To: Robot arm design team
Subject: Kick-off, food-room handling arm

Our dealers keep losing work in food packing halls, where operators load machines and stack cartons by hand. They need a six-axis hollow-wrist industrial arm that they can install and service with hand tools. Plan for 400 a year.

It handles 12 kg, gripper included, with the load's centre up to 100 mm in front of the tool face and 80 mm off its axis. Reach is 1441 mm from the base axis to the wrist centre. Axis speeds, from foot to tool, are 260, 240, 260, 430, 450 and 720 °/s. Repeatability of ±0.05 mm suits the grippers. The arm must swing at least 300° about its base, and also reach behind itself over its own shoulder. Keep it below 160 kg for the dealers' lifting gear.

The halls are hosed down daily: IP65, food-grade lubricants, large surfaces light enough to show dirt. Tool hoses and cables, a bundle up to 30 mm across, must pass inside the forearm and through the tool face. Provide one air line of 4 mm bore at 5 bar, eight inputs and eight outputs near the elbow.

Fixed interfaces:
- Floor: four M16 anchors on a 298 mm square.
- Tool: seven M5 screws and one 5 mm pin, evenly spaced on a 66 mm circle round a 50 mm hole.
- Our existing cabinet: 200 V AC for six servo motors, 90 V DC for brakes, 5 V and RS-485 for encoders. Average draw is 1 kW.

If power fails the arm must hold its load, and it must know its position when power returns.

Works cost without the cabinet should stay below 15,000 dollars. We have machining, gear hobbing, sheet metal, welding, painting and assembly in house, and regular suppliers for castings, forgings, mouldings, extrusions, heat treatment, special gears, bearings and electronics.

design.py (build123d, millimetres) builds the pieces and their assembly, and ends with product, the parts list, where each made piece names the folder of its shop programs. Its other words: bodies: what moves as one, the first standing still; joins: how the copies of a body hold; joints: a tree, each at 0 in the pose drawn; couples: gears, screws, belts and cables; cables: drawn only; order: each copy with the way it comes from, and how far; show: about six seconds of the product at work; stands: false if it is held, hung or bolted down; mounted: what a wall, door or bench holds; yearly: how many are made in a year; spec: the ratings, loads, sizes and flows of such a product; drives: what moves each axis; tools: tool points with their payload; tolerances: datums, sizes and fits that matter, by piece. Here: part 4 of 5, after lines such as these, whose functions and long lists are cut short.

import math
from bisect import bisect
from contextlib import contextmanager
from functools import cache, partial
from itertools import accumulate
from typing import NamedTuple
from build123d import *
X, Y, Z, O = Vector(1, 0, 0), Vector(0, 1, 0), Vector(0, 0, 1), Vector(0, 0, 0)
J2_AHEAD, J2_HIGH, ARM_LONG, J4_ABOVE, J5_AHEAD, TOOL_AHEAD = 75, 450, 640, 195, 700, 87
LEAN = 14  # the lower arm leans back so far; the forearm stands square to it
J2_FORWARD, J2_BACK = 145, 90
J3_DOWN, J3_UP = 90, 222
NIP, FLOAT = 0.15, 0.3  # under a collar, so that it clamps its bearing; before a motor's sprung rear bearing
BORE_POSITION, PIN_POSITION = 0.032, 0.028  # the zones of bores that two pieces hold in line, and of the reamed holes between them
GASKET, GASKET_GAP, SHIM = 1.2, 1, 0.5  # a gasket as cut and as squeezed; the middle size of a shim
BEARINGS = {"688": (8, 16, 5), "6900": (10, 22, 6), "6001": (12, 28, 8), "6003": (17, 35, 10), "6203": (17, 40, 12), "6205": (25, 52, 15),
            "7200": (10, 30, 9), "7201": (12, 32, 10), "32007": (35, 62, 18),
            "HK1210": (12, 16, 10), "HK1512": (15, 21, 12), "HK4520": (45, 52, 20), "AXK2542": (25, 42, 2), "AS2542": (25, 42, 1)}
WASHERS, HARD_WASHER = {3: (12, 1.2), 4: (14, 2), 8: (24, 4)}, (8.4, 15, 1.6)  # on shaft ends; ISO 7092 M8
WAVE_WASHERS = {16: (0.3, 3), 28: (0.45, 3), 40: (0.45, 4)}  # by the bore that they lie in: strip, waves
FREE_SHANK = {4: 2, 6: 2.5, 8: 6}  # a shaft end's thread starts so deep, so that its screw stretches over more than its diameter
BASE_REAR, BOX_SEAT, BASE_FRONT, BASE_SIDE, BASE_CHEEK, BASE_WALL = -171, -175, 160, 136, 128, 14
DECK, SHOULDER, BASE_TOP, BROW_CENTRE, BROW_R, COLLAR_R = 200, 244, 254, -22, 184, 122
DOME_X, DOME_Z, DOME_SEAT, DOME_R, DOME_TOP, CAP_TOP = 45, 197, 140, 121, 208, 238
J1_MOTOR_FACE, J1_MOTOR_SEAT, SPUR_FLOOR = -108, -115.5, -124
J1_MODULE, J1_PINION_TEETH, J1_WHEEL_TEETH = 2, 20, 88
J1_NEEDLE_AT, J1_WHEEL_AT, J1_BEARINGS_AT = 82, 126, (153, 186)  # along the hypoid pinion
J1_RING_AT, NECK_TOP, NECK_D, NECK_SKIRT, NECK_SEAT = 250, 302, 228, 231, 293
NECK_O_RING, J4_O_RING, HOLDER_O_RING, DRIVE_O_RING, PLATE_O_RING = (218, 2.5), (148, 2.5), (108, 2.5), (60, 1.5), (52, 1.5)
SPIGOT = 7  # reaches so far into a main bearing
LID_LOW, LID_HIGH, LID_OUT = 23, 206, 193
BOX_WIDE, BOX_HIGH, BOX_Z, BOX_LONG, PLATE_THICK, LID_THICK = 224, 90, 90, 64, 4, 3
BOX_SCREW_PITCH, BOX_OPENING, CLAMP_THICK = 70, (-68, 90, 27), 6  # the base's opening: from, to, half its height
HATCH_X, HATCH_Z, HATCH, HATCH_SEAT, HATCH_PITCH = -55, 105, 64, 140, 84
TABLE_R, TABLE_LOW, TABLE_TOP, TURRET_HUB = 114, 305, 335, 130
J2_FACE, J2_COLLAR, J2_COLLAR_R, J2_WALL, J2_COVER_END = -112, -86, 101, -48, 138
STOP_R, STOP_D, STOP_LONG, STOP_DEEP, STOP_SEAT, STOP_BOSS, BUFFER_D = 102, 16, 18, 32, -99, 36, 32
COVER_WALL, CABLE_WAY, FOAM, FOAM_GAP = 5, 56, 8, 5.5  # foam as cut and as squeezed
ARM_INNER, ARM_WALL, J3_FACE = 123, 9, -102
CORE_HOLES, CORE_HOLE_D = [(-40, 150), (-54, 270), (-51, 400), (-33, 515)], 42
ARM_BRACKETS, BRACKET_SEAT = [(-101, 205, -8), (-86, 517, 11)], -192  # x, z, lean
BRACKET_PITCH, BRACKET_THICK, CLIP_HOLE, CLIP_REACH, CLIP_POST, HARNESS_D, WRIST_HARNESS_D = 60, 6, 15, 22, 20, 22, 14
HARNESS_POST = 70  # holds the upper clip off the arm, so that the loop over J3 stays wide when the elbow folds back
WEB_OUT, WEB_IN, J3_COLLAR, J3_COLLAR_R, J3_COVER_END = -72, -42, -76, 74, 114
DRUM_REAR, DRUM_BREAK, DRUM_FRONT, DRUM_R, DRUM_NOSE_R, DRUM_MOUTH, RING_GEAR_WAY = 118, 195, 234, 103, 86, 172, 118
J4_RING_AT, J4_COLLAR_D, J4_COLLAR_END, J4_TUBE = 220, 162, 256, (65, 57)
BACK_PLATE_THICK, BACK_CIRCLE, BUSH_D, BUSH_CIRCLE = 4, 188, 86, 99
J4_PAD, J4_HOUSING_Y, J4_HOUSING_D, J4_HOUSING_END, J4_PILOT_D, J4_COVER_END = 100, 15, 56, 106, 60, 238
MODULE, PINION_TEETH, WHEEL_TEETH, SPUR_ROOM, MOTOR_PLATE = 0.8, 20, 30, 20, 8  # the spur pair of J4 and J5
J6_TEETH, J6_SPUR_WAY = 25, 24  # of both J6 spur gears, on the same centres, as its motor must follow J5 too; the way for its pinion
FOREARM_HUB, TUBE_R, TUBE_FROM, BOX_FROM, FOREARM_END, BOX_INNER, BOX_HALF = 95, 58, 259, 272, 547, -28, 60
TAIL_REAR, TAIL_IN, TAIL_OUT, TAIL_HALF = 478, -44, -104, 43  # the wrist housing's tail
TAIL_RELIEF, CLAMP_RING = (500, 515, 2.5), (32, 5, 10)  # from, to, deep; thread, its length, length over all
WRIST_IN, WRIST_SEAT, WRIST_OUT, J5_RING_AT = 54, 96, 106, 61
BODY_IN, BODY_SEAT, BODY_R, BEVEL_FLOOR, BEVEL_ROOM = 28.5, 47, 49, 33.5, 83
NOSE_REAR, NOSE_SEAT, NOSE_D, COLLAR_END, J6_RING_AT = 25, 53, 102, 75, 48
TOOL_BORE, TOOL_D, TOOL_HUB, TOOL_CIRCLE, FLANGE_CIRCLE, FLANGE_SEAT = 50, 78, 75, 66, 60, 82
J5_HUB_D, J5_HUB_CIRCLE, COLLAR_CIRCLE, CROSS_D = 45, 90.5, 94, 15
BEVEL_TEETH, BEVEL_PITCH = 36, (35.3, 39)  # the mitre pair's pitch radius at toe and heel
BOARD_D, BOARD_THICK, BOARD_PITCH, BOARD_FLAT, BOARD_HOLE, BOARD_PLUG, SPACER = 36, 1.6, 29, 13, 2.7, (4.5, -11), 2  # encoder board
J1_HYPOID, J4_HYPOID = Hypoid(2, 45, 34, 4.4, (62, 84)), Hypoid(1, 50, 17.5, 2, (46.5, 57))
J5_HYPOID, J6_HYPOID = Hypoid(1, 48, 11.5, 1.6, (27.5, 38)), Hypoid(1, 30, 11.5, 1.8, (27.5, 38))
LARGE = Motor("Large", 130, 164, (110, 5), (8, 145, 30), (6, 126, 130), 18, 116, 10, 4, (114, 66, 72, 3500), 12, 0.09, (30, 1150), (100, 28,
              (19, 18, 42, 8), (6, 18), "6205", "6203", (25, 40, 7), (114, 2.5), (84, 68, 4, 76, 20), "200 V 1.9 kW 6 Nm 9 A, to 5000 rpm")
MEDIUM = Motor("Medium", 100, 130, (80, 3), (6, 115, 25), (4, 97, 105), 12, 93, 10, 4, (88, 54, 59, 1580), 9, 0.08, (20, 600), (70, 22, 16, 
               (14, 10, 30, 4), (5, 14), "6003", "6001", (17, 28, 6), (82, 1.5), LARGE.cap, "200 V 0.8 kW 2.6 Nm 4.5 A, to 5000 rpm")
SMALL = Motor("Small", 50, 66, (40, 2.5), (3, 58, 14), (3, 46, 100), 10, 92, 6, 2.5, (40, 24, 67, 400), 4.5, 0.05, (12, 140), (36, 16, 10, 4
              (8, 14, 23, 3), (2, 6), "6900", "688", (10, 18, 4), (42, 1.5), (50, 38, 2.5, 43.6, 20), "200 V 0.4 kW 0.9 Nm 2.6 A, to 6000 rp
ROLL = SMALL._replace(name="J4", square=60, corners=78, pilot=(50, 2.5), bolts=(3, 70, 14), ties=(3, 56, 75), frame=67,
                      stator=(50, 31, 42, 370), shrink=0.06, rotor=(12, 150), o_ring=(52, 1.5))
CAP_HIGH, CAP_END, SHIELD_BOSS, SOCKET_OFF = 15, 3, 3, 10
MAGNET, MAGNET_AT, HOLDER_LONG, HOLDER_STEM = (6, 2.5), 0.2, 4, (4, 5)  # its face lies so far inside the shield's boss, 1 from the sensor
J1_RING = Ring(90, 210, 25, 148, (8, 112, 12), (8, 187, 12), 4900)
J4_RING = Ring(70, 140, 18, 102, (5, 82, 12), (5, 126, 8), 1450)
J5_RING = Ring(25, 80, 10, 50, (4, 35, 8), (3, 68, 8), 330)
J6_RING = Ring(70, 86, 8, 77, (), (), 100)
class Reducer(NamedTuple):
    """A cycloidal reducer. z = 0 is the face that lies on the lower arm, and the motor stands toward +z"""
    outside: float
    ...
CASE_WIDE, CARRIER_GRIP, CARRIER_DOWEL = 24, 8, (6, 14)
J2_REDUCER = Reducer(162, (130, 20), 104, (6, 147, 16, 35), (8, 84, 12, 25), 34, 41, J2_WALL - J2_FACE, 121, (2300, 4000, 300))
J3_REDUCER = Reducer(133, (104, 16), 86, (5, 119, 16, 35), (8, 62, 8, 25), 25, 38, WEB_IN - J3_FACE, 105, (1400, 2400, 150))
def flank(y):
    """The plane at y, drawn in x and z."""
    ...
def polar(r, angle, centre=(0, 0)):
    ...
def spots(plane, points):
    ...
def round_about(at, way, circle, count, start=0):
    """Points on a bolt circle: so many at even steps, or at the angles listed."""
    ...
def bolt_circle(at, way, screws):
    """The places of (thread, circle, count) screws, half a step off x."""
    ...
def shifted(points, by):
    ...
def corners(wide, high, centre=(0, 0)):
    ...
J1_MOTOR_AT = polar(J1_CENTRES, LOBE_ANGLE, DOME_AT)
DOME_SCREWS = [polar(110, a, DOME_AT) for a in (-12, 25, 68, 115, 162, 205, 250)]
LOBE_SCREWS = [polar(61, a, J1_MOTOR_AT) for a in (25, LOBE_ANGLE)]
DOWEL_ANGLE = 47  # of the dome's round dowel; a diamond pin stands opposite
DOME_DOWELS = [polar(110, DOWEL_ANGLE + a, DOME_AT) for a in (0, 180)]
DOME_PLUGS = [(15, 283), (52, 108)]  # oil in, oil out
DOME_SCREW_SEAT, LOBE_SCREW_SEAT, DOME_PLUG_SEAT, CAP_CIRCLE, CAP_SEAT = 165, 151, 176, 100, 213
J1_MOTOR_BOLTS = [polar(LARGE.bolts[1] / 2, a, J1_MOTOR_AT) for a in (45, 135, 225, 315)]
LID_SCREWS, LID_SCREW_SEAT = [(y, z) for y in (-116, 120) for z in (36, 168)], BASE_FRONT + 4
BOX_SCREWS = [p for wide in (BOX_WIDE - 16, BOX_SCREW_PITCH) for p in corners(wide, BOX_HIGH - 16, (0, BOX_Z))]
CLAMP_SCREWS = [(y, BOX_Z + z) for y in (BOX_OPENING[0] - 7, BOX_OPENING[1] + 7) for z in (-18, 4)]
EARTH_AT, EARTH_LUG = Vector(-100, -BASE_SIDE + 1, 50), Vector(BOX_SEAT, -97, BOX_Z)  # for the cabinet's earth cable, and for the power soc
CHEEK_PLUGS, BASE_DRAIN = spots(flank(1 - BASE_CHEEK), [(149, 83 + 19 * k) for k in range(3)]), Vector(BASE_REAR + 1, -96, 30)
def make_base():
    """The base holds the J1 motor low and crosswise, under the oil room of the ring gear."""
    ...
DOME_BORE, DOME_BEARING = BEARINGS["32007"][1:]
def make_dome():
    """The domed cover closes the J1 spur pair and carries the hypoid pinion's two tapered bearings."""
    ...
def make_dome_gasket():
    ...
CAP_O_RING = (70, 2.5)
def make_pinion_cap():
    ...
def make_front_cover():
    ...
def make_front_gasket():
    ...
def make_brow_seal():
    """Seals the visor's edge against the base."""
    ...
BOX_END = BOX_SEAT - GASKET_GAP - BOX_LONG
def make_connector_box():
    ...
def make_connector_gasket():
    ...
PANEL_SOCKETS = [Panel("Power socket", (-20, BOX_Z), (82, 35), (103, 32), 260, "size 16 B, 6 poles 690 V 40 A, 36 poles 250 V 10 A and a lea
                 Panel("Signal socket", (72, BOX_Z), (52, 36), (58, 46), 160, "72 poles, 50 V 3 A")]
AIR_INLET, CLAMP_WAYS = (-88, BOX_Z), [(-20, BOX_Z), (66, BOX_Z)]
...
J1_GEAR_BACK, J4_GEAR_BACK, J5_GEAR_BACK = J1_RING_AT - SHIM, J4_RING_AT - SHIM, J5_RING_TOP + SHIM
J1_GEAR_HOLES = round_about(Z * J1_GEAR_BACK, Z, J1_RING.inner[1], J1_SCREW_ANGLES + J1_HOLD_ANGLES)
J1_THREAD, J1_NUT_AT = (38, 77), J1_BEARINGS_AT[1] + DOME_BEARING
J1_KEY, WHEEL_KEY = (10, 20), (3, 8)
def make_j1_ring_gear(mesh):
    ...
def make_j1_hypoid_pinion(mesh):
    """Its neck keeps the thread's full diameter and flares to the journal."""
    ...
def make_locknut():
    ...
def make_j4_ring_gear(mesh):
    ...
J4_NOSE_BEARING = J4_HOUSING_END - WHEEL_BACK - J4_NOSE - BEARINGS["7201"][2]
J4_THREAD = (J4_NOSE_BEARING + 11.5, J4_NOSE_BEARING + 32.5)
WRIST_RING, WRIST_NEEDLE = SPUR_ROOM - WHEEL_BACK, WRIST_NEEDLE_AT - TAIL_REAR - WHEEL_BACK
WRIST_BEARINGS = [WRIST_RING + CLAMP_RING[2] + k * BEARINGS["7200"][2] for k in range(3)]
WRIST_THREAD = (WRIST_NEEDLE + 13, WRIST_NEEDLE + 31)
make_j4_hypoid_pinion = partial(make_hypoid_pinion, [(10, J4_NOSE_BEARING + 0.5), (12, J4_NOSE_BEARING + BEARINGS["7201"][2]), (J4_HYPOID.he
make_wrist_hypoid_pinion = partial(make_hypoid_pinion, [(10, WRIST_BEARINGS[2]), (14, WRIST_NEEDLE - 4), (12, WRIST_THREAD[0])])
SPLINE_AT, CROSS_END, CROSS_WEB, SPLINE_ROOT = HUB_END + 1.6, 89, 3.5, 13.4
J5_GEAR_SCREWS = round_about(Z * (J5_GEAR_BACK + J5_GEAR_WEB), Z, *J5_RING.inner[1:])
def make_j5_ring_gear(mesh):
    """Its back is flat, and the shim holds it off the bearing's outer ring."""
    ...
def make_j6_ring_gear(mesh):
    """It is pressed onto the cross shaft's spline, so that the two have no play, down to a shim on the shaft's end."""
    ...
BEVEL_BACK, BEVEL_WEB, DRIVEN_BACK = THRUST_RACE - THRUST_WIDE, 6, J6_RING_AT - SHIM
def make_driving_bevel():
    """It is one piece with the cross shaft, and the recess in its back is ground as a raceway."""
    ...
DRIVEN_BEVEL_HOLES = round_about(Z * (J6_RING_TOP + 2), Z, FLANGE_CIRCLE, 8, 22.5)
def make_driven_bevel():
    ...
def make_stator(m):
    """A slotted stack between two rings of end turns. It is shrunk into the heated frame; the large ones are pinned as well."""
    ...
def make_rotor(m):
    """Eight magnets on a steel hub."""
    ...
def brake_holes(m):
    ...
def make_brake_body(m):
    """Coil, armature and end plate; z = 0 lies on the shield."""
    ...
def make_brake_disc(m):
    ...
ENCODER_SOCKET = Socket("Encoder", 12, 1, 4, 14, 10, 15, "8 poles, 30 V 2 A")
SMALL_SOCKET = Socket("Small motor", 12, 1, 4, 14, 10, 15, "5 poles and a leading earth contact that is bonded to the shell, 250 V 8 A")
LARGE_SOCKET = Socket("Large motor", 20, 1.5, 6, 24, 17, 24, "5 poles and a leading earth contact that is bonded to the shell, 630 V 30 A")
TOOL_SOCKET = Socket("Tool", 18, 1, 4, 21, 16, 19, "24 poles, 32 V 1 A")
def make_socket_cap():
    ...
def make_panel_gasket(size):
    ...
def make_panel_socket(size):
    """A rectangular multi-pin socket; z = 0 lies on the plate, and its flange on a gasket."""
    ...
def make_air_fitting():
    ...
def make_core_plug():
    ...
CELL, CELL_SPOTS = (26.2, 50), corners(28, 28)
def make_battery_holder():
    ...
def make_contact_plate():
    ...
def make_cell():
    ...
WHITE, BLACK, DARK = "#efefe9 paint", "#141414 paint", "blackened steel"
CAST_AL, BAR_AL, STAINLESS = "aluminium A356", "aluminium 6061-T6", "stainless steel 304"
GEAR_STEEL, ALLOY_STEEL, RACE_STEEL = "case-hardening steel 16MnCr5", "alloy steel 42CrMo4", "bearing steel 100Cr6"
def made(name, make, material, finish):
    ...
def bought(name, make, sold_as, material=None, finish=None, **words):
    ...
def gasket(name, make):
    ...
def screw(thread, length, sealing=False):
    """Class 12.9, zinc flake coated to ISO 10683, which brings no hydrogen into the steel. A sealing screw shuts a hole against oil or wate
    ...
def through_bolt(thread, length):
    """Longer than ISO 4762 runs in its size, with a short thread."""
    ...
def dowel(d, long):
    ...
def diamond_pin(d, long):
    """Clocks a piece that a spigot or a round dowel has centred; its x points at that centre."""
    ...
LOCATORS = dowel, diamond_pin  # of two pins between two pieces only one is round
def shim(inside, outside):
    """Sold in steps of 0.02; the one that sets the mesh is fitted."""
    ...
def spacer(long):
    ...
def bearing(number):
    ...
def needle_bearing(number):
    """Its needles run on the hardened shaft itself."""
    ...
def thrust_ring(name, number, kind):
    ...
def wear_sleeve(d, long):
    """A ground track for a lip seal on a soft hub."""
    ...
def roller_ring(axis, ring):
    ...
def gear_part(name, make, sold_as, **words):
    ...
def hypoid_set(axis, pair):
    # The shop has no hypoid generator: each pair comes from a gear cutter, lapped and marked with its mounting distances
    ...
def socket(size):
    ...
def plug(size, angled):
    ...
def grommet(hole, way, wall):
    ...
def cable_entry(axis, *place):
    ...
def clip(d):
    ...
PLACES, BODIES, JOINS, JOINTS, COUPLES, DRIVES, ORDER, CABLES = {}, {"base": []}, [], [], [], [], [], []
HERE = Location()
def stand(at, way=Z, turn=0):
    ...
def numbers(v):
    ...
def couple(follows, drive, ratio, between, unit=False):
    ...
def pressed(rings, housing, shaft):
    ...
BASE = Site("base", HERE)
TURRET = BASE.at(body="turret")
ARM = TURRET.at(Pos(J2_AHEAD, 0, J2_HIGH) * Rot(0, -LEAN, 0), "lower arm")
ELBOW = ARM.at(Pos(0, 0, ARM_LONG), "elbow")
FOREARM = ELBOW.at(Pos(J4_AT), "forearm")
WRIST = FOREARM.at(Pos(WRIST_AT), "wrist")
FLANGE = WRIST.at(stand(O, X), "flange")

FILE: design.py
MOTORS = {1: (LARGE, BASE.at(stand(*spots(flank(J1_MOTOR_FACE), [J1_MOTOR_AT]), -Y))),
          2: (LARGE, TURRET.at(stand((J2_AHEAD, J2_WALL, J2_HIGH), -Y))), 3: (MEDIUM, ELBOW.at(stand(Y * WEB_IN, -Y))),
          4: (ROLL, ELBOW.at(stand(DRIVE.from_local_coords((0, J4_MOTOR_Y, J4_MOTOR_FACE)), -SLANT))),
          **{axis: (SMALL, FOREARM.at(stand((WRIST_MOTOR_FACE, *p), X))) for axis, p in zip((5, 6), WRIST_MOTORS)}}
OUTLETS = {1: (-Z, -X), 2: (-Y, -Y), 3: (-Y, -X), 4: (-Y, -Y), 5: (Z, Z), 6: (Z, Z)}  # where the power and the encoder plug point, in the motor's frame
WINDINGS, MOTOR_GEARS = {}, {}


def plug_places(axis):
    """Size and place of a motor's power socket and of its encoder socket."""
    m, (power, encoder) = MOTORS[axis][0], OUTLETS[axis]
    aim = lambda at, way, outlet: Location(Plane(at, x_dir=X if outlet == Z else outlet, z_dir=way))
    on_cap = [Vector(p.X, 0, motor_levels(m)[3] - CAP_HIGH) for p in cap_sockets(m)]
    return [(SMALL_SOCKET, aim(on_cap[1], -Z, power)) if m.compact else (LARGE_SOCKET, aim(power_socket_at(m), -X, power)),
            (ENCODER_SOCKET, aim(on_cap[0], -Z, encoder))]


def build_motor(axis, gear, toward=None):
    """Builds one motor on the bench, with the gear on its shaft; gear is a spur pinion's name or a reducer."""
    m, motor = MOTORS[axis]
    front, _, inner, outer = motor_levels(m)
    name, size, turning = f"J{axis} motor", f"{m.name} motor", f"J{axis} rotor"
    rotor = motor.facing(toward, body=turning) if toward else motor.at(body=turning)
    rotor.hinge(turning, motor.body)
    flange = motor.put(made(f"{name if axis == 1 else size} flange", partial(make_motor_flange, m, axis == 1), BAR_AL, BLACK))
    motor.seal(m.seal, Z * m.pilot[1], Z, flange, wet_mouth=True)
    motor.o_ring(m.o_ring, O, Z)
    with motor.group(f"{name} rotor", -Z, m.shaft[2] + 40):
        shaft = rotor.put(made(f"{size} shaft", partial(make_motor_shaft, m), ALLOY_STEEL, "steel"))
        kit = f"frameless servo motor {m.stator[0]} x {m.stator[2]}, {m.rating}"
        magnets = rotor.put(bought(f"{size} rotor", partial(make_rotor, m), kit, "steel", "dark grey paint", grams=m.rotor[1]), HERE, -Z, m.frame + 30, "glue", shaft)
        pressed(motor.pair(bearing(m.front), turning, Pos(0, 0, front), Z, m.shaft[2] - front + 5), flange, shaft)
    with motor.group(f"{name} stator", -Z, m.frame + 30):
        frame = motor.put(made(f"{size} frame", partial(make_motor_frame, m), "aluminium 6063-T6", BLACK))
        WINDINGS[axis] = [motor.put(bought(f"{size} stator", partial(make_stator, m), kit, "steel", "copper", grams=m.stator[3]),
                                    HERE, Z, m.frame, "press", frame), magnets]
        if not m.compact:
            motor.put(dowel(4, (m.square - m.stator[0]) // 2 + 2), stand(stator_pin_at(m), X), -X, 15, "press", frame)
    # The brake goes on in view, and the rear bearing is pressed on by its inner ring; the shield then slides over it.
    kin, (thread, length, grams, holds) = SMALL if m.compact else m, (m.brake[4], *m.brake[6:])
    sold_as = f"spring-applied holding brake {m.brake[0]} mm, {holds} Nm, 90 V DC"
    body = bought(f"{kin.name} motor brake", partial(make_brake_body, kin), sold_as, "steel", DARK, grams=grams,
                  threads=threads_at(brake_holes(m), -Z, thread, 0.55 * m.brake[1]))
    lining = bought(f"{kin.name} motor brake disc", partial(make_brake_disc, kin), sold_as, "steel", "brass")
    motor.step([motor.lay(body, Pos(0, 0, inner)), rotor.lay(lining, Pos(0, 0, inner))], -Z, m.brake[1] + 25)
    _, seat, wide = BEARINGS[m.rear]
    JOINS.append([motor.pair(bearing(m.rear), turning, Pos(0, 0, inner - FLOAT - wide), -Z, 25)[1], shaft, "press"])
    with motor.group(f"{name} magnet", -Z, 15):
        holder = rotor.put(made("Magnet holder", make_magnet_holder, "brass C360", "brass"), Pos(0, 0, outer - SHIELD_BOSS + HOLDER_SEAT), join="glue", to=shaft)
        rotor.put(bought("Encoder magnet", partial(make_sleeve, 0, *MAGNET, 0.2), "disc magnet %g x %g, NdFeB N35SH, magnetised across its diameter" % MAGNET, "steel", "nickel"),
                  Pos(0, 0, outer - SHIELD_BOSS + MAGNET_AT), -Z, 12, "glue", holder)
    with motor.group(f"{name} shield", -Z, 35):
        shield = motor.put(made(f"{size} shield", partial(make_motor_shield, m), BAR_AL, BLACK))
        strip, waves = WAVE_WASHERS[seat]
        spring = bought(f"Wave washer {seat}", partial(make_wave_washer, seat), f"bearing preload wave washer for a bore of {seat}, {strip} thick, {waves} waves",
                        "spring steel", DARK, flexible=True)
        motor.put(spring, Pos(0, 0, inner - wide - 1 - strip / 2), Z, 25)
        if m.compact:
            motor.put(bought("Lead bush", partial(make_sleeve, 4.2, 5.1, 11), "insulating bush 5 / 4.2 x 11", "silicone", "white plastic"),
                      Pos(0, LEAD_WAY, inner - 11.2), Z, 15, "press", shield)
    motor.screws(thread, length, round_about(Z * (outer - SHIELD_BOSS + thread + 1), Z, m.brake[5], BRAKE_ANGLES), -Z)
    tie = through_bolt if m in (SMALL, MEDIUM) else screw
    motor.put(tie(m.ties[0], m.ties[2]), [stand(p, -Z) for p in round_about(Z * (outer + m.ties[0]), Z, m.ties[1], TIE_ANGLES)], -Z, m.ties[2] + 12)
    posts = round_about(Z * (outer - SHIELD_BOSS), Z, BOARD_PITCH, 2)
    motor.put(bought("Board spacer", partial(make_sleeve, 2.7, 5, SPACER), f"nylon spacer 2.7 x 5 x {SPACER}", "PA6", "white plastic"), [stand(p, -Z) for p in posts], -Z, 10)
    motor.put(made("Encoder board", make_encoder_board, "FR4", "green"), stand(Z * (outer - SHIELD_BOSS - SPACER), -Z), -Z, 15)
    motor.screws(2.5, 8, shifted(posts, Z * -(SPACER + BOARD_THICK)), -Z)
    cap = SMALL if m.compact else LARGE
    motor.put(made(f"{cap.name} encoder cap", partial(make_encoder_cap, cap), BAR_AL, "#c8201c paint"), stand(Z * outer, -Z), -Z, 20)
    motor.screws(m.cap[2], m.cap[4], round_about(Z * (outer - CAP_HIGH), Z, m.cap[3], 2, 90), -Z)
    for kind, place in plug_places(axis):
        motor.at(place).put(socket(kind), travel=15)
    d, shoulder, tip, thread = m.shaft
    rotor.key(m.key, d, (shoulder + tip) / 2)
    if isinstance(gear, Reducer):
        MOTOR_GEARS[axis] = rotor.put(gear_part(f"J{axis} input gear", partial(make_input_gear, gear, m), reducer_name(gear), grams=gear.grams[2]), HERE, Z, tip)
        rotor.screws(thread, {8: 25, 4: 16}[thread], [Z * (tip + 8)], Z, 40)
    else:
        MOTOR_GEARS[axis] = rotor.put(gear, Pos(0, 0, shoulder), Z, tip)
        if axis > 1:
            rotor.end_screw(thread, 8, tip, Z)


def bolt_motor(axis):
    m, motor = MOTORS[axis]
    if axis == 1:  # it lies inside the base, and is screwed on from the gear side; so is its pinion, as the end screw wouldn't pass the base's opening
        BASE.screws(8, 20, spots(flank(J1_MOTOR_SEAT), J1_MOTOR_BOLTS), -Y, 25, sealing=True)
        motor.at(body="J1 rotor").end_screw(m.shaft[3], 20, m.shaft[2], Z)
    else:
        motor.screws(m.bolts[0], m.bolts[2], round_about(Z * -m.flange, Z, m.bolts[1], 4, 45), -Z, 4)
    for kind, place in plug_places(axis):
        motor.at(place).put(plug(kind, axis < 5), travel=8)


def reducer_name(unit):
    return f"cycloidal reducer {unit.outside} mm, 1:{unit.ratio}, with main bearings, seal and input gear"


def fit_reducer(axis, unit, site, carrier_body):
    """The case is screwed to the lower arm, on whose face the site stands."""
    carrier = gear_part(f"J{axis} reducer carrier", partial(make_reducer_carrier, unit), reducer_name(unit),
                        grams=unit.grams[1], threads=threads_at(carrier_holes(unit), Z, 8, 19))
    case = bought(f"J{axis} reducer case", partial(make_reducer_case, unit), reducer_name(unit), GEAR_STEEL, BLACK, grams=unit.grams[0])
    copies = [site.lay(case), carrier_body.lay(carrier)]
    site.step(copies, Z, 60)
    site.screws(unit.case_screws[0], unit.case_screws[3], bolt_circle(Z * CASE_WIDE, Z, unit.case_screws), Z)
    return copies[0]


def fit_dowels(unit, site, housing):
    """The pilot centres the carrier and one diamond pin clocks it; the screws' friction carries the joint's torque."""
    site.put(diamond_pin(*CARRIER_DOWEL), [stand(p + Z * (CARRIER_DOWEL[1] / 2), -Z) for p in carrier_dowels(unit)], -Z, 20, "press", housing)
    site.o_ring(unit.o_rings[1], Z * unit.face, -Z)


def screw_carrier(unit, site):
    seats = shifted(carrier_holes(unit), Z * CARRIER_GRIP)
    site.put(bought("Carrier washer", partial(make_sleeve, *HARD_WASHER), "hardened washer ISO 7092 M8, 300 HV", "steel C45", DARK), [Pos(p) for p in seats], Z, 25)
    site.screws(unit.carrier_screws[0], unit.carrier_screws[3], shifted(seats, Z * HARD_WASHER[2]), Z, 25)


def fit_bracket(site, post=0):
    """A harness bracket with its clip, which on a post faces back over the bracket; returns the site and the middle of the clip in its frame."""
    site.put(made("Harness bracket", make_harness_bracket, STAINLESS, WHITE), travel=10)
    site.screws(5, 14, [Vector(k * BRACKET_PITCH / 2, 0, BRACKET_THICK) for k in (-1, 1)], Z)
    foot = Vector(0, CLIP_HOLE, BRACKET_THICK)
    if post:
        site.put(bought("Harness post", partial(make_sleeve, 5.3, 12, post), f"spacer sleeve 5.3 x 12 x {post}", STAINLESS, "stainless steel"), Pos(foot), travel=10)
    site.put(clip(HARNESS_D), stand(foot + Z * post, Z, 180 if post else 0), travel=10)
    site.screws(5, post + 10 if post else 8, [foot + Z * (post + 2)], Z)
    return site, foot + Vector(0, -CLIP_REACH if post else CLIP_REACH, post + 1)


def fit_wheel(shaft, name="Spur wheel", make=make_spur_wheel):
    shaft.key(WHEEL_KEY, 10, WHEEL_LONG / 2)
    wheel = shaft.put(made(name, make, GEAR_STEEL, "steel"), HERE, -Z, 30)
    shaft.end_screw(4, 12, 0, -Z)
    return wheel


def gear_train(axis, shaft, on, pinion, ring, wheel, drive, mesh, spur_ratio):
    """Motor, spur pair, hypoid pair."""
    shaft.hinge(shaft.body, on)
    couple(shaft.body, drive, mesh.ratio, [pinion, ring])
    couple(f"J{axis} rotor", shaft.body, -spur_ratio, [MOTOR_GEARS[axis], wheel])


END_THREAD = threads_at([Z * (0.5 + FREE_SHANK[4])], -Z, 4, 11.5 - FREE_SHANK[4])
made("Spur pinion", make_spur_pinion, GEAR_STEEL, "steel")
made("J6 spur pinion", make_j6_spur_pinion, GEAR_STEEL, "steel")

# ---------------------------------------------------------------- J1
base = BASE.put(made("Base", make_base, CAST_AL, WHITE))
BASE.put(made("J1 cable tube", make_j1_cable_tube, "steel C45", "nickel"), HERE, Z, 110, "glue", base)
j1_shaft = BASE.at(stand((DOME_X, 0, DOME_Z), -Y)).facing(MOTORS[1][1], 180 / J1_WHEEL_TEETH, "J1 pinion")
j1_mesh = Mesh(J1_HYPOID, TURRET, j1_shaft, J1_THREAD, -1)
with BASE.group("J1 motor", [Y * 53, X * 160]):
    build_motor(1, made("J1 pinion", make_j1_pinion, ALLOY_STEEL, "steel"), j1_shaft)
bolt_motor(1)
with BASE.group("J1 bearing", Z, 130):
    j1_ring = TURRET.put(gear_part("J1 ring gear", partial(make_j1_ring_gear, j1_mesh), hypoid_set("J1", J1_HYPOID), threads=threads_at(J1_GEAR_HOLES, Z, 8, 19)))
    TURRET.put(made("J1 shim", make_j1_shim, "spring steel", "steel"), Pos(0, 0, J1_GEAR_BACK), Z, 15)
    BASE.pair(roller_ring("J1", J1_RING), "turret", Pos(0, 0, J1_RING_AT), Z, 20)
    TURRET.screws(8, 30, round_about(Z * (J1_RING_TOP - 8.5), Z, J1_RING.inner[1], J1_HOLD_ANGLES), Z)
with BASE.group("neck", Z, 90):
    neck = BASE.put(made("Neck ring", make_neck_ring, BAR_AL, BLACK))
    BASE.seal(J1_SEAL, Z * NECK_TOP, Z, neck)
    BASE.o_ring(NECK_O_RING, Z * (BASE_TOP + NIP / 2), -Z)
    BASE.screws(6, 8, [NECK_VENT], X, sealing=True)
BASE.screws(8, 60, round_about(Z * NECK_SEAT, Z, *J1_RING.outer[1:], 15), Z, sealing=True)
dome_axis = BASE.at(stand((DOME_X, 0, DOME_Z), -Y))
dome_axis.put(needle_bearing("HK4520"), Pos(0, 0, J1_NEEDLE_AT), Z, 70, "press", base)
for locator, p in zip(LOCATORS, spots(flank(-DOME_SEAT + 9.5), DOME_DOWELS)):
    BASE.put(locator(8, 20), stand(p, -Y, DOWEL_ANGLE), -Y, 20, "press", base)
BASE.gasket("Dome gasket", make_dome_gasket, Location(flank(-DOME_SEAT)), -Y)
# The dome takes the pinion's thrust, so its screws clamp steel rings that lie in the gasket.
BASE.put(bought("Dome ring", partial(make_sleeve, 6.1, 12, GASKET_GAP), "shim ring DIN 988 6 x 12 x 1", "spring steel", "steel"),
         [stand(p, -Y) for p in spots(flank(-DOME_SEAT), DOME_SCREWS)], -Y, 10)
with BASE.group("dome", -Y, 130):
    dome = BASE.put(made("Dome", make_dome, CAST_AL, WHITE))
    # The inner bearing is pressed onto the shaft on the bench, and the outer one against an anvil under the pinion's head.
    with dome_axis.group("J1 pinion shaft", -Z, 90):
        j1_pinion = j1_shaft.put(gear_part("J1 hypoid pinion", partial(make_j1_hypoid_pinion, j1_mesh), hypoid_set("J1", J1_HYPOID),
                                           threads=threads_at([Z * (J1_NUT_AT + 11)], Z, 35, 12, 1.5, True)))
        j1_shaft.key(J1_KEY, 35, J1_WHEEL_AT + 12)
        j1_wheel = j1_shaft.put(made("J1 wheel", make_j1_wheel, ALLOY_STEEL, "steel"), Pos(0, 0, J1_WHEEL_AT), Z, 100)
        j1_shaft.put(made("J1 spacer", make_j1_spacer, "steel C45", "steel"), Pos(0, 0, J1_BEARINGS_AT[0] - J1_SPACER), Z, 75)
        pressed(dome_axis.pair(bearing("32007"), j1_shaft.body, Pos(0, 0, J1_BEARINGS_AT[0]), Z, 70), dome, j1_pinion)
    pressed(dome_axis.pair(bearing("32007"), j1_shaft.body, Pos(0, 0, J1_BEARINGS_AT[1]), Z, 45), dome, j1_pinion)
    j1_shaft.put(bought("Locknut", make_locknut, "self-locking shaft nut KM7 M35 x 1.5", "steel C45", DARK, threads=threads_at([Z * 9], Z, 35, 9, 1.5)),
                 Pos(0, 0, J1_NUT_AT), Z, 25)
    with dome_axis.group("pinion cap", Z, 25):
        dome_axis.put(made("Pinion cap", make_pinion_cap, BAR_AL, WHITE))
        dome_axis.o_ring(CAP_O_RING, Z * DOME_TOP, -Z)
    dome_axis.screws(5, 12, round_about(Z * CAP_SEAT, Z, CAP_CIRCLE, 3, 90), Z)
    BASE.screws(8, 10, spots(flank(-DOME_PLUG_SEAT), DOME_PLUGS), -Y, 25, sealing=True)
BASE.screws(6, 35, spots(flank(-DOME_SCREW_SEAT), DOME_SCREWS), -Y, 20)
BASE.screws(6, 20, spots(flank(-LOBE_SCREW_SEAT), LOBE_SCREWS), -Y, 30)
BASE.screws(8, 12, [EARTH_AT], -Y)
BASE.screws(6, 8, CHEEK_PLUGS, -Y, sealing=True)
BASE.screws(6, 8, [BASE_DRAIN], -X, sealing=True)
gear_train(1, j1_shaft, "base", j1_pinion, j1_ring, j1_wheel, "J1", j1_mesh, J1_WHEEL_TEETH / J1_PINION_TEETH)

with BASE.group("turret", Z, 80):
    turret = TURRET.put(made("Turret", make_turret, "ductile iron", WHITE))
    TURRET.seal(TUBE_SEAL, Z * (J1_RING_TOP - SPIGOT), -Z, turret, wet_mouth=True)
    TURRET.put(wear_sleeve(TURRET_HUB, 14), Pos(0, 0, NECK_TOP - 14), -Z, 40, "press", turret)
    TURRET.put(diamond_pin(8, 20), stand(*round_about(Z * (J1_RING_TOP + 10), Z, J1_RING.inner[1], [270]), -Z, 90), -Z, 20, "press", turret)
TURRET.screws(8, 80, round_about(Z * J1_SCREW_SEAT, Z, J1_RING.inner[1], J1_SCREW_ANGLES), Z, 22, sealing=True)
TURRET.at(stand(O)).hinge("J1", "base", [-170, 170])
TURRET.screws(6, 8, TURRET_PLUGS, Z, sealing=True)
TURRET.put(grommet(CABLE_WAY, 44, 4), Pos(0, 0, TABLE_TOP), Z, 15, "snap", turret)  # holds the lines clear of the tube
for p in spots(flank(STOP_SEAT), J2_STOPS):
    stop = TURRET.put(made("J2 stop", make_j2_stop, ALLOY_STEEL, WHITE), stand(p, -Y), -Y, STOP_DEEP + 10, "glue", turret)
    TURRET.put(bought("Stop buffer", partial(make_sleeve, STOP_D - 0.3, BUFFER_D, STOP_LONG, 1), f"urethane buffer sleeve {STOP_D} x {BUFFER_D} x {STOP_LONG}, 90 Shore A",
                      "TPE", "#efefe9 plastic"), stand(p, -Y), -Y, STOP_LONG + 5, "press", stop)

# ---------------------------------------------------------------- J2 and J3
j2_carrier, j3_carrier = TURRET.at(stand((J2_AHEAD, J2_FACE, J2_HIGH), Y)), ELBOW.at(stand(Y * J3_FACE, Y))
fit_dowels(J2_REDUCER, j2_carrier, turret)

with TURRET.group("lower arm", -Y, 60):
    arm = ARM.put(made("Lower arm", make_lower_arm, CAST_AL, WHITE))
    ARM.put(bought("Core plug", make_core_plug, f"ribbed blanking plug {CORE_HOLE_D} mm", "rubber EPDM", "#efefe9 plastic"),
            [stand(p, Y) for p in spots(flank(-ARM_INNER - 1.5), CORE_HOLES)], Y, 15, "press", arm)
    ARM.screws(8, 10, [ARM_PLUG], -Y, 25, sealing=True)
    arm_clips = [fit_bracket(ARM.at(stand((x, BRACKET_SEAT, z), -Y, 90 - lean)), post) for (x, z, lean), post in zip(ARM_BRACKETS, (0, HARNESS_POST))]
    for unit, at, _ in ARM_ENDS:
        ARM.o_ring(unit.o_rings[0], at, Y)
    j2_case = fit_reducer(2, J2_REDUCER, ARM.at(stand(Y * J2_FACE, Y)), j2_carrier)
    j3_case = fit_reducer(3, J3_REDUCER, ARM.at(stand((0, J3_FACE, ARM_LONG), Y)), j3_carrier)
screw_carrier(J2_REDUCER, j2_carrier)
ARM.at(stand(O, Y)).hinge("J2", "turret", [LEAN - J2_BACK, LEAN + J2_FORWARD])
with TURRET.group("J2 motor", Y, 110):
    build_motor(2, J2_REDUCER)
bolt_motor(2)
couple("J2 rotor", "J2", J2_REDUCER.ratio, [MOTOR_GEARS[2], j2_case], unit=True)

drum, drive = ELBOW.at(stand(J4_AT, X)), ELBOW.at(Location(DRIVE) * Pos(0, J4_HOUSING_Y, 0))
with ELBOW.group("elbow housing", Y, 40):
    elbow = ELBOW.put(made("Elbow housing", make_elbow_housing, CAST_AL, WHITE))
    fit_dowels(J3_REDUCER, j3_carrier, elbow)
screw_carrier(J3_REDUCER, j3_carrier)
ELBOW.at(stand(O, -Y)).hinge("J3", "lower arm", [-J3_DOWN, J3_UP])
with ELBOW.group("J3 motor", Y, 100):
    build_motor(3, J3_REDUCER)
bolt_motor(3)
couple("J3 rotor", "J3", -J3_REDUCER.ratio, [MOTOR_GEARS[3], j3_case], unit=True)
ELBOW.screws(6, 8, spots(flank(WEB_OUT + 1), ELBOW_PLUGS), -Y, sealing=True)
ELBOW.oil_plugs(*J3_PLUGS, J4_PLUG)
elbow_clip = fit_bracket(ELBOW.at(stand(ELBOW_BRACKET, -Y, ELBOW_BRACKET_LEAN)))

# ---------------------------------------------------------------- J4
roll = drum.at(body="forearm")
j4_shaft = drive.at(stand((*J4_PINION_AT, J4_HOUSING_END - WHEEL_BACK), -Z)).facing(MOTORS[4][1], 180 / WHEEL_TEETH, "J4 pinion")
j4_mesh = Mesh(J4_HYPOID, roll, j4_shaft, J4_THREAD, -1)
drum.pair(roller_ring("J4", J4_RING), "forearm", Pos(0, 0, J4_RING_AT), Z, 30)
with drum.group("J4 collar", Z, 25):
    collar = drum.put(made("J4 collar", make_j4_collar, BAR_AL, BLACK))
    drum.seal(J4_SEAL, Z * J4_COLLAR_END, Z, collar)
    drum.o_ring(J4_O_RING, Z * (DRUM_FRONT + NIP / 2), -Z)
drum.screws(5, 40, round_about(Z * J4_COLLAR_SEAT, Z, *J4_RING.outer[1:], 22.5), Z, sealing=True)
with FOREARM.group("forearm", X, 45):
    forearm = FOREARM.put(made("Forearm", make_forearm, CAST_AL, WHITE))
    roll.put(wear_sleeve(FOREARM_HUB, 11), Pos(0, 0, J4_COLLAR_END - 11), -Z, 35, "press", forearm)
with drum.group("J4 ring gear", -Z, 130):
    j4_ring = roll.put(gear_part("J4 ring gear", partial(make_j4_ring_gear, j4_mesh), hypoid_set("J4", J4_HYPOID)))
    roll.put(made("J4 shim", make_j4_shim, "spring steel", "steel"), Pos(0, 0, J4_GEAR_BACK), Z, 15)
    roll.put(made("J4 cable tube", make_j4_cable_tube, "steel C45", "nickel"), HERE, -Z, 35, "glue", j4_ring)
roll.screws(5, 45, round_about(Z * J4_GEAR_SEAT, Z, *J4_RING.inner[1:]), -Z, 60)
roll.hinge("J4", "elbow", [-190, 190])
drive.o_ring(DRIVE_O_RING, Z * J4_PAD, Z)
drive.put(diamond_pin(4, 10), stand((*J4_DRIVE_DOWEL, J4_PAD - 6.5), Z, 90), Z, 15, "press", elbow)
with drive.group("J4 drive", Z, 90):
    housing = drive.put(made("J4 drive housing", make_j4_drive_housing, BAR_AL, "aluminium"))
    seat, wide = j4_shaft.at(body="elbow"), BEARINGS["7200"][2]
    seat.put(shim(26, 31.8), Pos(0, 0, J4_NOSE_BEARING - SHIM), Z, 20)
    with seat.group("J4 pinion shaft", Z, 50):
        j4_pinion = j4_shaft.put(gear_part("J4 hypoid pinion", partial(make_j4_hypoid_pinion, j4_mesh), hypoid_set("J4", J4_HYPOID), threads=END_THREAD))
        pressed(seat.pair(bearing("7201"), j4_shaft.body, Pos(0, 0, J4_NOSE_BEARING), -Z, 45), housing, j4_pinion)
        j4_shaft.put(spacer(J4_NOSE_BEARING - WHEEL_LONG - wide), Pos(0, 0, WHEEL_LONG + wide), -Z, 35)  # its length sets the preload
    pressed(seat.pair(bearing("7200"), j4_shaft.body, Pos(0, 0, WHEEL_LONG), -Z, 45), housing, j4_pinion)
    j4_wheel = fit_wheel(j4_shaft)
    drive.o_ring(PLATE_O_RING, Z * J4_HOUSING_END, Z)
    drive.put(made("J4 motor plate", make_j4_motor_plate, BAR_AL, "aluminium"), Pos(*J4_MOTOR_AT, J4_MOTOR_FACE - J4_PLATE_THICK), travel=15)
    with drive.group("J4 motor", Z, 40):
        build_motor(4, "Spur pinion", j4_shaft)
    bolt_motor(4)
drive.screws(5, 25, spots(Plane.XY.offset(J4_MOTOR_FACE), J4_DRIVE_SCREWS), Z)
gear_train(4, j4_shaft, "elbow", j4_pinion, j4_ring, j4_wheel, "J4", j4_mesh, WHEEL_TEETH / PINION_TEETH)
drum.gasket("Back gasket", make_back_gasket, Pos(0, 0, DRUM_REAR - GASKET_GAP), -Z, 20)
roll.put(made("Bore liner", make_bore_liner, "acetal (POM)", "white plastic"), HERE, -Z, 125)
with drum.group("back plate", -Z, 22):
    holder = drum.put(made("Seal holder", make_seal_holder, BAR_AL, "aluminium"), Pos(0, 0, BACK_FACE))
    drum.seal(TUBE_SEAL, Z * (BACK_FACE + HOLDER_END), Z, holder, wet_mouth=True)
    drum.o_ring(HOLDER_O_RING, Z * (BACK_FACE + BACK_PLATE_THICK), -Z)
    drum.put(made("Back plate", make_back_plate, STAINLESS, WHITE), Pos(0, 0, BACK_FACE), -Z, 20)
    drum.screws(4, 10, spots(Plane.XY.offset(BACK_FACE), BUSH_SCREWS), -Z, sealing=True)
drum.screws(5, 12, spots(Plane.XY.offset(BACK_FACE), BACK_SCREWS[:6] + BACK_SCREWS[7:]), -Z)
# One of them holds the wrist's leads, so that J4's twist ends here
wrist_clip = drum.at(stand((*BACK_SCREWS[6], BACK_FACE - CLIP_POST), -Z, 90))
wrist_clip.put(bought("Clip post", partial(make_sleeve, 5.3, 10, CLIP_POST), f"spacer sleeve 5.3 x 10 x {CLIP_POST}", STAINLESS, "stainless steel"), Pos(0, 0, -CLIP_POST), travel=10)
wrist_clip.put(clip(WRIST_HARNESS_D), travel=10)
wrist_clip.screws(5, 35, [Z * 2], Z)

# ---------------------------------------------------------------- J5 and J6
pitch = WRIST.at(stand(O, -Y))
head, cross = pitch.at(body="forearm"), pitch.at(body="cross shaft")
shafts = {axis: FOREARM.at(stand((TAIL_REAR + WHEEL_BACK, *p), X)).facing(MOTORS[axis][1], 180 / teeth, f"J{axis} pinion")
          for axis, p, teeth in zip((5, 6), WRIST_PINIONS, (WHEEL_TEETH, J6_TEETH))}
meshes = {5: Mesh(J5_HYPOID, pitch, shafts[5], WRIST_THREAD, 1), 6: Mesh(J6_HYPOID, cross, shafts[6], WRIST_THREAD, -1)}
BEVELS = f"J6 mitre gear pair {BEVEL_TEETH}:{BEVEL_TEETH}, hardened and lapped"
FOREARM.put(grommet(32, 24, 6), stand(FOREARM_GROMMET - Y * 6, -Y), -Y, 20, "snap", forearm)
for locator, p in zip(LOCATORS, spots(flank(TAIL_IN + 7.5), TAIL_DOWELS)):
    FOREARM.put(locator(6, 14), stand(p, -Y), -Y, 15, "press", forearm)
with FOREARM.group("wrist unit", -Y, 110):
    housing = FOREARM.put(made("Wrist housing", make_wrist_housing, CAST_AL, WHITE))
    FOREARM.gasket("Wrist joint gasket", make_wrist_joint_gasket, stand(X * FOREARM_END, X), -X, 80, "glue", housing)
    head.seal(J5_SEAL, Z * WRIST_IN, -Z, housing)
    head.pair(roller_ring("J5", J5_RING), "wrist", Pos(0, 0, J5_RING_AT), Z, 45)
    head.screws(3, 12, round_about(Z * (J5_RING_TOP - 3.5), Z, *J5_RING.outer[1:], 22.5), Z, 25, sealing=True)
    with pitch.group("wrist body", -Z, 30):
        body = WRIST.put(made("Wrist body", make_wrist_body, CAST_AL, WHITE))
        nose = FLANGE.at(body="wrist")
        nose.seal(J6_TUBE_SEAL, Z * BEVEL_FLOOR, Z, body, 35, wet_mouth=True)
        driven = FLANGE.put(gear_part("Driven bevel gear", make_driven_bevel, BEVELS, threads=threads_at(DRIVEN_BEVEL_HOLES, Z, 4, 9)), travel=40)
        FLANGE.put(shim(J6_RING.bore + 0.1, J6_RING.bore + 5), Pos(0, 0, DRIVEN_BACK), Z, 20)
        nose.pair(roller_ring("J6", J6_RING), "flange", Pos(0, 0, J6_RING_AT), Z, 20)
        nose.gasket("J6 gasket", make_j6_gasket, Pos(0, 0, NOSE_SEAT), Z)
        with nose.group("J6 collar", Z, 20):
            collar = nose.put(made("J6 collar", make_j6_collar, BAR_AL, BLACK))
            nose.seal(J6_SEAL, Z * COLLAR_END, Z, collar)
        nose.screws(3, 20, round_about(Z * COLLAR_SEAT, Z, COLLAR_CIRCLE, 6, 30), Z)
        with FLANGE.group("tool flange", Z, 30):
            flange = FLANGE.put(made("Tool flange", make_tool_flange, STAINLESS, "#4a4a4c steel"))
            FLANGE.put(wear_sleeve(TOOL_HUB, 8), Pos(0, 0, COLLAR_END - 7), -Z, 25, "press", flange)
        FLANGE.screws(4, 30, FLANGE_SCREWS, Z)
        with pitch.group("J5 hub", Z, 60):
            hub = pitch.put(made("J5 hub", make_j5_hub, "steel C45", WHITE))
            for z, way in ((HUB_END - CROSS_CUP, Z), (HUB_NOSE, -Z)):
                pitch.put(needle_bearing("HK1512"), Pos(0, 0, z), way, 20, "press", hub)
            pitch.put(wear_sleeve(J5_HUB_D, 7), Pos(0, 0, WRIST_IN - 0.7), Z, 25, "press", hub)
            # Both meshes push the cross shaft outward, onto the axial needles.
            pitch.put(shim(THRUST_BORE + 0.1, THRUST_D), Pos(0, 0, HUB_FACE - SHIM), -Z, 15)
            pitch.put(thrust_ring("Axial washer", "AS2542", "hardened axial bearing washer"), Pos(0, 0, THRUST_RACE), -Z, 15)
            pitch.put(thrust_ring("Axial needle bearing", "AXK2542", "axial needle roller and cage assembly"), Pos(0, 0, BEVEL_BACK), -Z, 15)
            driving = cross.put(gear_part("Driving bevel gear", make_driving_bevel, BEVELS,
                                          threads=threads_at([Z * (CROSS_END - FREE_SHANK[6])], Z, 6, 14 - FREE_SHANK[6])), HERE, -Z, 55)
        pitch.screws(3, 8, round_about(Z * HUB_SEAT, Z, J5_HUB_CIRCLE, HUB_ANGLES), Z)
        WRIST.oil_plugs(*BODY_PLUGS)
    pitch.put(made("J5 shim", make_j5_shim, "spring steel", "steel"), Pos(0, 0, J5_RING_TOP), Z, 35)
    rings = {5: pitch.put(gear_part("J5 ring gear", partial(make_j5_ring_gear, meshes[5]), hypoid_set("J5", J5_HYPOID)), travel=35)}
    pitch.screws(4, 20, J5_GEAR_SCREWS, Z)
    pinions, wheels = {}, {}
    for axis, mesh in meshes.items():
        shaft, seat = shafts[axis], shafts[axis].at(body="forearm")
        seat.put(needle_bearing("HK1210"), Pos(0, 0, WRIST_NEEDLE), -Z, 195, "press", housing)
        seat.put(shim(24, 29.8), Pos(0, 0, WRIST_BEARINGS[2]), -Z, 60)
        with shaft.group(f"J{axis} pinion shaft", -Z, 215):
            pinions[axis] = shaft.put(gear_part(f"J{axis} hypoid pinion", partial(make_wrist_hypoid_pinion, mesh), hypoid_set(f"J{axis}", mesh.pair), threads=END_THREAD))
            for z in WRIST_BEARINGS[1::-1]:
                pressed(seat.pair(bearing("7200"), shaft.body, Pos(0, 0, z), -Z, 45), housing, pinions[axis])
            shaft.put(spacer(WRIST_BEARINGS[0] - WHEEL_LONG), Pos(0, 0, WHEEL_LONG), -Z, 30)
        seat.put(bought("Clamp ring", make_clamp_ring, f"threaded retaining ring M{CLAMP_RING[0]} x 1, {CLAMP_RING[2]} long", "steel C45", DARK,
                        threads=threads_at([O], -Z, *CLAMP_RING[:2], 1, True)), Pos(0, 0, WRIST_RING), -Z, 35)
        wheels[axis] = fit_wheel(shaft) if axis == 5 else fit_wheel(shaft, "J6 spur wheel", make_j6_spur_wheel)
    pitch.put(bought("Thrust washer", partial(make_sleeve, CROSS_D + 0.2, 24, 1.5), f"plain thrust washer {CROSS_D} x 24 x 1.5, PTFE-lined", "bronze", "bronze"),
              Pos(0, 0, HUB_END), Z, 30)
    cross.put(shim(7, 13), Pos(0, 0, CROSS_END), Z, 15)
    rings[6] = cross.put(gear_part("J6 ring gear", partial(make_j6_ring_gear, meshes[6]), hypoid_set("J6", J6_HYPOID)), travel=30, join="press", to=driving)
    cross.screws(6, 16, [Z * (CROSS_END + SHIM + CROSS_WEB)], Z)
    head.gasket("Wrist gasket", make_wrist_gasket, Pos(0, 0, WRIST_SEAT), Z)
    FOREARM.put(made("Wrist cover", make_wrist_cover, CAST_AL, WHITE), Pos(WRIST_AT), -Y, 15)
    head.screws(4, 14, spots(Plane.XY.offset(WRIST_COVER_SEAT), WRIST_COVER_SCREWS), Z)
    FOREARM.oil_plugs(*WRIST_PLUGS)
    for locator, p in zip(LOCATORS, spots(Plane.YZ.offset(TAIL_REAR + 5.5), PLATE_DOWELS)):
        FOREARM.put(locator(4, 8), stand(p, -X, 90), -X, 12, "press", housing)
    FOREARM.put(made("Wrist motor plate", make_wrist_motor_plate, BAR_AL, "aluminium"), stand(X * WRIST_MOTOR_FACE, X), -X, 15)
    FOREARM.screws(4, 12, spots(Plane.YZ.offset(WRIST_MOTOR_FACE + 4.5), PLATE_SCREWS), -X)
    for axis in (5, 6):
        with FOREARM.group(f"J{axis} motor", -X, 150):
            build_motor(axis, "Spur pinion" if axis == 5 else "J6 spur pinion", shafts[axis])
        bolt_motor(axis)
FOREARM.screws(5, 20, spots(flank(TAIL_SCREW_SEAT), TAIL_SCREWS), Y)
pitch.hinge("J5", "forearm", [-140, 140])
FLANGE.hinge("J6", "wrist", [-270, 270])
cross.hinge("cross shaft", "wrist")
couple("cross shaft", "J6", -1, [driving, driven])
for axis, drives, spur_ratio in ((5, "J5", WHEEL_TEETH / PINION_TEETH), (6, "cross shaft", 1)):
    gear_train(axis, shafts[axis], "forearm", pinions[axis], rings[axis], wheels[axis], drives, meshes[axis], spur_ratio)

# ---------------------------------------------------------------- covers and sockets
FOREARM.gasket("Forearm gasket", make_forearm_gasket, Location(SEAM), SEAM_WAY, 50)
FOREARM.put(made("Forearm cover", make_forearm_cover, CAST_AL, WHITE), HERE, -Y, 60)
for seat in sorted(set(FOREARM_SCREW_SEATS)):
    FOREARM.screws(3, seat + 6, screws_seated_at(seat), SEAM_WAY)

slanted = ELBOW.at(Location(DRIVE))
slanted.gasket("J4 gasket", make_j4_gasket, Pos(0, 0, J4_PAD), Z, 140)
with slanted.group("J4 cover", Z, 140):
    cover = slanted.put(made("J4 motor cover", make_j4_cover, CAST_AL, WHITE))
    slanted.put(grommet(32, 12, COVER_WALL), stand(J4_GROMMET, J4_GROMMET_WAY), J4_GROMMET_WAY, 15, "snap", cover)
    slanted.screws(6, 8, [J4_DRAIN], X, sealing=True)
slanted.screws(5, 25, spots(Plane.XY.offset(J4_COVER_SEAT), J4_COVER_SCREWS), Z, 100)

air_fitting = bought("Air fitting", make_air_fitting, "push-in bulkhead fitting M12 x 1 for 6 mm tube",
                     "brass C360", "nickel", threads=threads_at([O], Z, 12, 4, 1, True))
ELBOW.gasket("J3 gasket", make_j3_gasket, Location(flank(WEB_IN + GASKET_GAP)), Y, 160)

with ELBOW.group("J3 cover", Y, 160):
    cover = ELBOW.put(made("J3 motor cover", make_j3_cover, CAST_AL, WHITE))
    ELBOW.put(cable_entry(3, J3_GROMMET, J3_GROMMET_WAY, WEB_IN + GASKET_GAP), HERE, to_rim(J3_GROMMET_WAY), 55, "press", cover)
    for piece, p in zip((socket(TOOL_SOCKET), air_fitting), spots(flank(J3_COVER_END), USER_SOCKETS)):
        ELBOW.put(piece, stand(p, Y), Y, 15)
    cap = bought("Socket cap", make_socket_cap, "screw cap for the tool socket, IP67", "PA6", "black plastic", threads=threads_at([Z * 9], Z, TOOL_SOCKET.nose, 6, 1))
    ELBOW.put(cap, stand(*spots(flank(J3_COVER_END), USER_SOCKETS[:1]), Y), Y, 15)
ELBOW.screws(5, 16, spots(flank(J3_COVER_SEAT), J3_COVER_SCREWS), -Y, 8)

TURRET.gasket("J2 gasket", make_j2_gasket, Location(flank(J2_WALL + GASKET_GAP)), Y, 190)
TURRET.put(made("Floor seal", make_floor_seal, "foam", "black rubber"), Pos(0, 0, TABLE_TOP), Z, 15, "glue", turret)
with TURRET.group("J2 cover", [Z * 3, Y * 190]):
    cover = TURRET.put(made("J2 motor cover", make_j2_cover, CAST_AL, WHITE))
    TURRET.put(cable_entry(2, J2_GROMMET, J2_GROMMET_WAY, J2_WALL + GASKET_GAP), HERE, to_rim(J2_GROMMET_WAY), 55, "press", cover)
    TURRET.screws(6, 8, [J2_DRAIN], X, sealing=True)
for grip in sorted(set(J2_COVER_GRIPS)):
    TURRET.screws(5, grip + 10, cover_screws_through(grip), -Y, 65 - 2 * grip)
turret_clip = fit_bracket(TURRET.at(stand(TURRET_BRACKET, Z, 180)))

BASE.gasket("Front gasket", make_front_gasket, stand(X * BASE_FRONT, X), X)
with BASE.group("front cover", X, 60):
    cover = BASE.put(made("Front cover", make_front_cover, CAST_AL, WHITE))
    BASE.put(gasket("Brow seal", make_brow_seal), Pos(0, 0, LID_HIGH), Z, 15, "glue", cover)
BASE.screws(5, 12, spots(Plane.YZ.offset(LID_SCREW_SEAT), LID_SCREWS), X, 30)

panel = BASE.at(stand(X * (BOX_END - GASKET_GAP - PLATE_THICK), X))
BASE.put(bought("Earth lug", make_earth_lug, "crimp ring terminal M5 with locking teeth, 2.5 mm2", "copper", "zinc steel"), stand(EARTH_LUG - X, X), -X, 10)
BASE.screws(5, 10, [EARTH_LUG - X], -X)
with BASE.group("cable clamp", -X, 25):
    clamp = BASE.put(made("Cable clamp", make_cable_clamp, STAINLESS, "stainless steel"), stand(X * (BOX_SEAT - CLAMP_THICK), X))
    BASE.put(grommet(32, 24, CLAMP_THICK), [stand(p, -X) for p in spots(Plane.YZ.offset(BOX_SEAT - CLAMP_THICK), CLAMP_WAYS)], -X, 20, "snap", clamp)
BASE.screws(5, 14, spots(Plane.YZ.offset(BOX_SEAT - CLAMP_THICK), CLAMP_SCREWS), -X)
BASE.gasket("Connector gasket", make_connector_gasket, stand(X * (BOX_SEAT - GASKET_GAP), X), -X)
BASE.put(made("Connector box", make_connector_box, CAST_AL, WHITE), HERE, -X, 20)
BASE.gasket("Connector gasket", make_connector_gasket, stand(X * (BOX_END - GASKET_GAP), X), -X)
with BASE.group("connector plate", -X, 30):
    panel.put(made("Connector plate", make_connector_plate, STAINLESS, "#3a3a3a paint"))
    for size in PANEL_SOCKETS:
        panel.put(bought(size.name.replace("socket", "flange gasket"), partial(make_panel_gasket, size), "flange gasket for a panel cut-out of %g x %g" % size.window,
                         "rubber NBR", "black rubber"), stand((*size.at, (GASKET - GASKET_GAP) / 2), -Z), -Z, 10)
        panel.put(bought(size.name, partial(make_panel_socket, size), f"keyed rectangular panel connector, sealed to IP65 when mated, {size.rating}",
                         "aluminium A380", "grey paint", grams=size.grams), stand((*size.at, 0), -Z), -Z, 25)
        panel.screws(4, 10, spots(Plane.XY.offset(-4 - GASKET_GAP), corners(*size.holes, size.at)), -Z, sealing=True)
    panel.put(air_fitting, stand((*AIR_INLET, 0), -Z), -Z, 15)
panel.screws(5, 80, spots(Plane.XY, BOX_SCREWS), -Z)

hatch = BASE.at(stand((HATCH_X, HATCH_SEAT + GASKET_GAP, HATCH_Z), Y))
hatch.gasket("Battery gasket", make_battery_gasket, Pos(0, 0, -GASKET_GAP), Z)
hatch.put(bought("Battery holder", make_battery_holder, "sealed battery holder for 4 C cells in series, 6 V, with spring contacts and a resettable fuse 0.1 A",
                 "ABS", "black plastic"), travel=65)
hatch.put(bought("Cell", make_cell, "alkaline cell LR14 1.5 V", "steel", "#b8902c paint", grams=68), [Pos(*p, 1.9 - CELL[1]) for p in CELL_SPOTS], travel=60)
hatch.put(bought("Contact plate", make_contact_plate, "contact plate for 4 C cells, with bridges and seal", "ABS", "black plastic"), Pos(0, 0, 2), travel=10)
hatch.put(made("Battery lid", make_battery_lid, STAINLESS, WHITE), Pos(0, 0, 4), travel=10)
hatch.screws(4, 16, spots(Plane.XY.offset(4 + LID_THICK), HATCH_HOLES[0][0]), Z)

# ---------------------------------------------------------------- drives
# Rated N m from the motor, the ratio and the gearing's losses (the one-start hypoids pass 55 to 65 %); peak N m as the amplifier limits it to what the gearing bears; degrees a second.
for axis, (rated, peak, speed) in enumerate([(480, 1000, 260), (620, 1030, 240), (230, 610, 260), (36, 90, 430), (34, 75, 450), (13, 30, 720)], 1):
    DRIVES.append({"joint": f"J{axis}", "by": WINDINGS[axis], "rated": rated, "peak": peak, "speed": speed, "brake": True, **({"with": "J5"} if axis == 6 else {})})

# ---------------------------------------------------------------- tolerances
def in_line(seat, bores, dowels_at):
    """The J1 pinion's bearing seats in one piece, held close to its two dowel holes; y of the seat, the bores and the holes."""
    on_axis, pins = [Vector(DOME_X, y, DOME_Z) for y in bores], spots(flank(dowels_at), DOME_DOWELS)
    return {"general": "ISO 2768-mK", "datums": [numbers(p) for p in (Vector(DOME_X - 110, seat, DOME_Z), *pins)],
            "features": [{"at": numbers(p), "size": "H7", "position": zone} for places, zone in ((on_axis, BORE_POSITION), (pins, PIN_POSITION)) for p in places]}


TOLERANCES = {"Base": in_line(-DOME_SEAT, [-J1_NEEDLE_AT - 10], 5 - DOME_SEAT),
              "Dome": in_line(-DOME_SEAT - GASKET_GAP, [-z - DOME_BEARING / 2 for z in J1_BEARINGS_AT], -5 - DOME_SEAT)}

# ---------------------------------------------------------------- harness
# The loom is made up and tested with its plugs on. They pass every way; the split grommets and the clips close round the lines afterwards.
# Power leads: 4 x 1.5 + 2 x 0.5 mm2 to J1 and J2, 4 x 0.75 + 2 x 0.25 to J3, 4 x 0.34 + 2 x 0.14 to the others.
LEAD_D, WIRE_D, TOOL_LEAD_D, AIR_D, POWER_LEADS = 4.5, 1.2, 6, 6, {LARGE: 10, MEDIUM: 7.5, SMALL: 5.5, ROLL: 5.5}
LAID = [LEAD_D, *3 * (POWER_LEADS[SMALL], LEAD_D), TOOL_LEAD_D, AIR_D]  # round the J3 power lead: J3's encoder, J4 to J6, the tool's lead, air
LANES = [*(polar(16, 90 * k + 45) for k in range(4)), (0, 0), *(polar(7.6, 360 * (run - d / 2) / sum(LAID)) for run, d in zip(accumulate(LAID), LAID))]


def course(*rows):
    """Way points (site, point, direction), each with two unit vectors across that turn as little as they can."""
    out, across = [], Y
    for site, p, way in rows:
        way = site.way(way).normalized()
        across = (across - way * across.dot(way)).normalized()
        out.append((site.body, site.point(p), way, across, way.cross(across)))
    return out


def lane(points, offset=(0, 0)):
    return [[body, numbers(p + u * offset[0] + v * offset[1]), numbers(way)] for body, p, way, u, v in points]


def pin(site, p, way):
    return [site.body, numbers(site.point(p)), numbers(site.way(way).normalized())]


def cable(d, through, finish="black rubber"):
    CABLES.append({"d": d, "finish": finish, "through": through})


RISER = [(BASE, (-50, 0, 116), (1, 0, 0.4)), (BASE, (0, 0, 175), Z), (BASE, (0, 0, 215), Z), (TURRET, Z * TABLE_TOP, Z)]
OUTSIDE = [(TURRET, J2_GROMMET + X * 2, J2_GROMMET_WAY), (TURRET, (-126, -22, 416), (-0.8, -0.35, -0.48)), (TURRET, (-156, -64, 368), (0.05, -0.68, -0.73)),
           (TURRET, (-110, -116, 336), (0.85, -0.5, -0.12)), (*turret_clip, -X),
           (TURRET, (66, -197, 364), (0.46, -0.62, 0.64)), (ARM, (-7, -238, 13), (-0.36, -0.25, 0.9)), (ARM, (-105, -209, 119), (-0.62, 0.24, 0.75)),
           (*arm_clips[0], X), (ARM, (-112, -234, 360), (0.25, -0.3, 1)), (*arm_clips[1], X),
           (ARM, (-38, -266, 606), (0.7, 0.12, 0.7)), (ARM, (30, -240, 642), (0.82, 0.52, 0.24)), (ELBOW, (124, -140, 22), (0.72, 0.62, 0.3)), (*elbow_clip, X),
           (ELBOW, (272, -88, 90), (0.95, 0.2, -0.25)), (ELBOW, (294, -56, 58), (0.05, 0.62, -0.78))]
UNDER = [(ELBOW, (276, -24, 10), (-0.45, 0.3, -0.84)), (ELBOW, (232, -14, -52), (-0.75, 0, -0.66)), (ELBOW, (170, -14, -77), (-1, 0, -0.12)),
         (ELBOW, (37, -14, -80), (-1, 0, -0.1)), (ELBOW, (-56, -13, -102), (-1, 0, 0)), (ELBOW, J3_GROMMET, Z)]
SLOT_WAY = [(ELBOW, (292, -62, 24), (-0.3, -0.75, -0.58)), (ELBOW, (258, -94, 18), (-0.95, -0.25, -0.05)),
            (ELBOW, (206, -90, -1), (-0.8, 0.35, -0.48)), (ELBOW, (168, -66, -25), (-0.62, 0.7, -0.36)),
            (ELBOW, (140, -34, -36), (-0.7, 0.7, 0)), (ELBOW, (102, -12, 6), (-0.25, 0.2, 0.96))]
BORE_WAY = [(wrist_clip, (0, CLIP_REACH, 1), -X), (ELBOW, (84, 1, 160), (0.1, 0, 1)), (ELBOW, (118, 0, 192), X), (FOREARM, (262, 2, 0), X), (FOREARM, FOREARM_GROMMET - Y * 3, -Y)]
J4_WAY = [(ELBOW, (272, -14, 14), (-0.55, 0.65, -0.5)), (ELBOW, (204, 62, 2), (-0.55, 0.75, 0.36)), (slanted, J4_GROMMET, -J4_GROMMET_WAY), (slanted, (-20, 37, 198), (0.2, -0.2, 1))]
TRUNK = len(RISER + OUTSIDE)
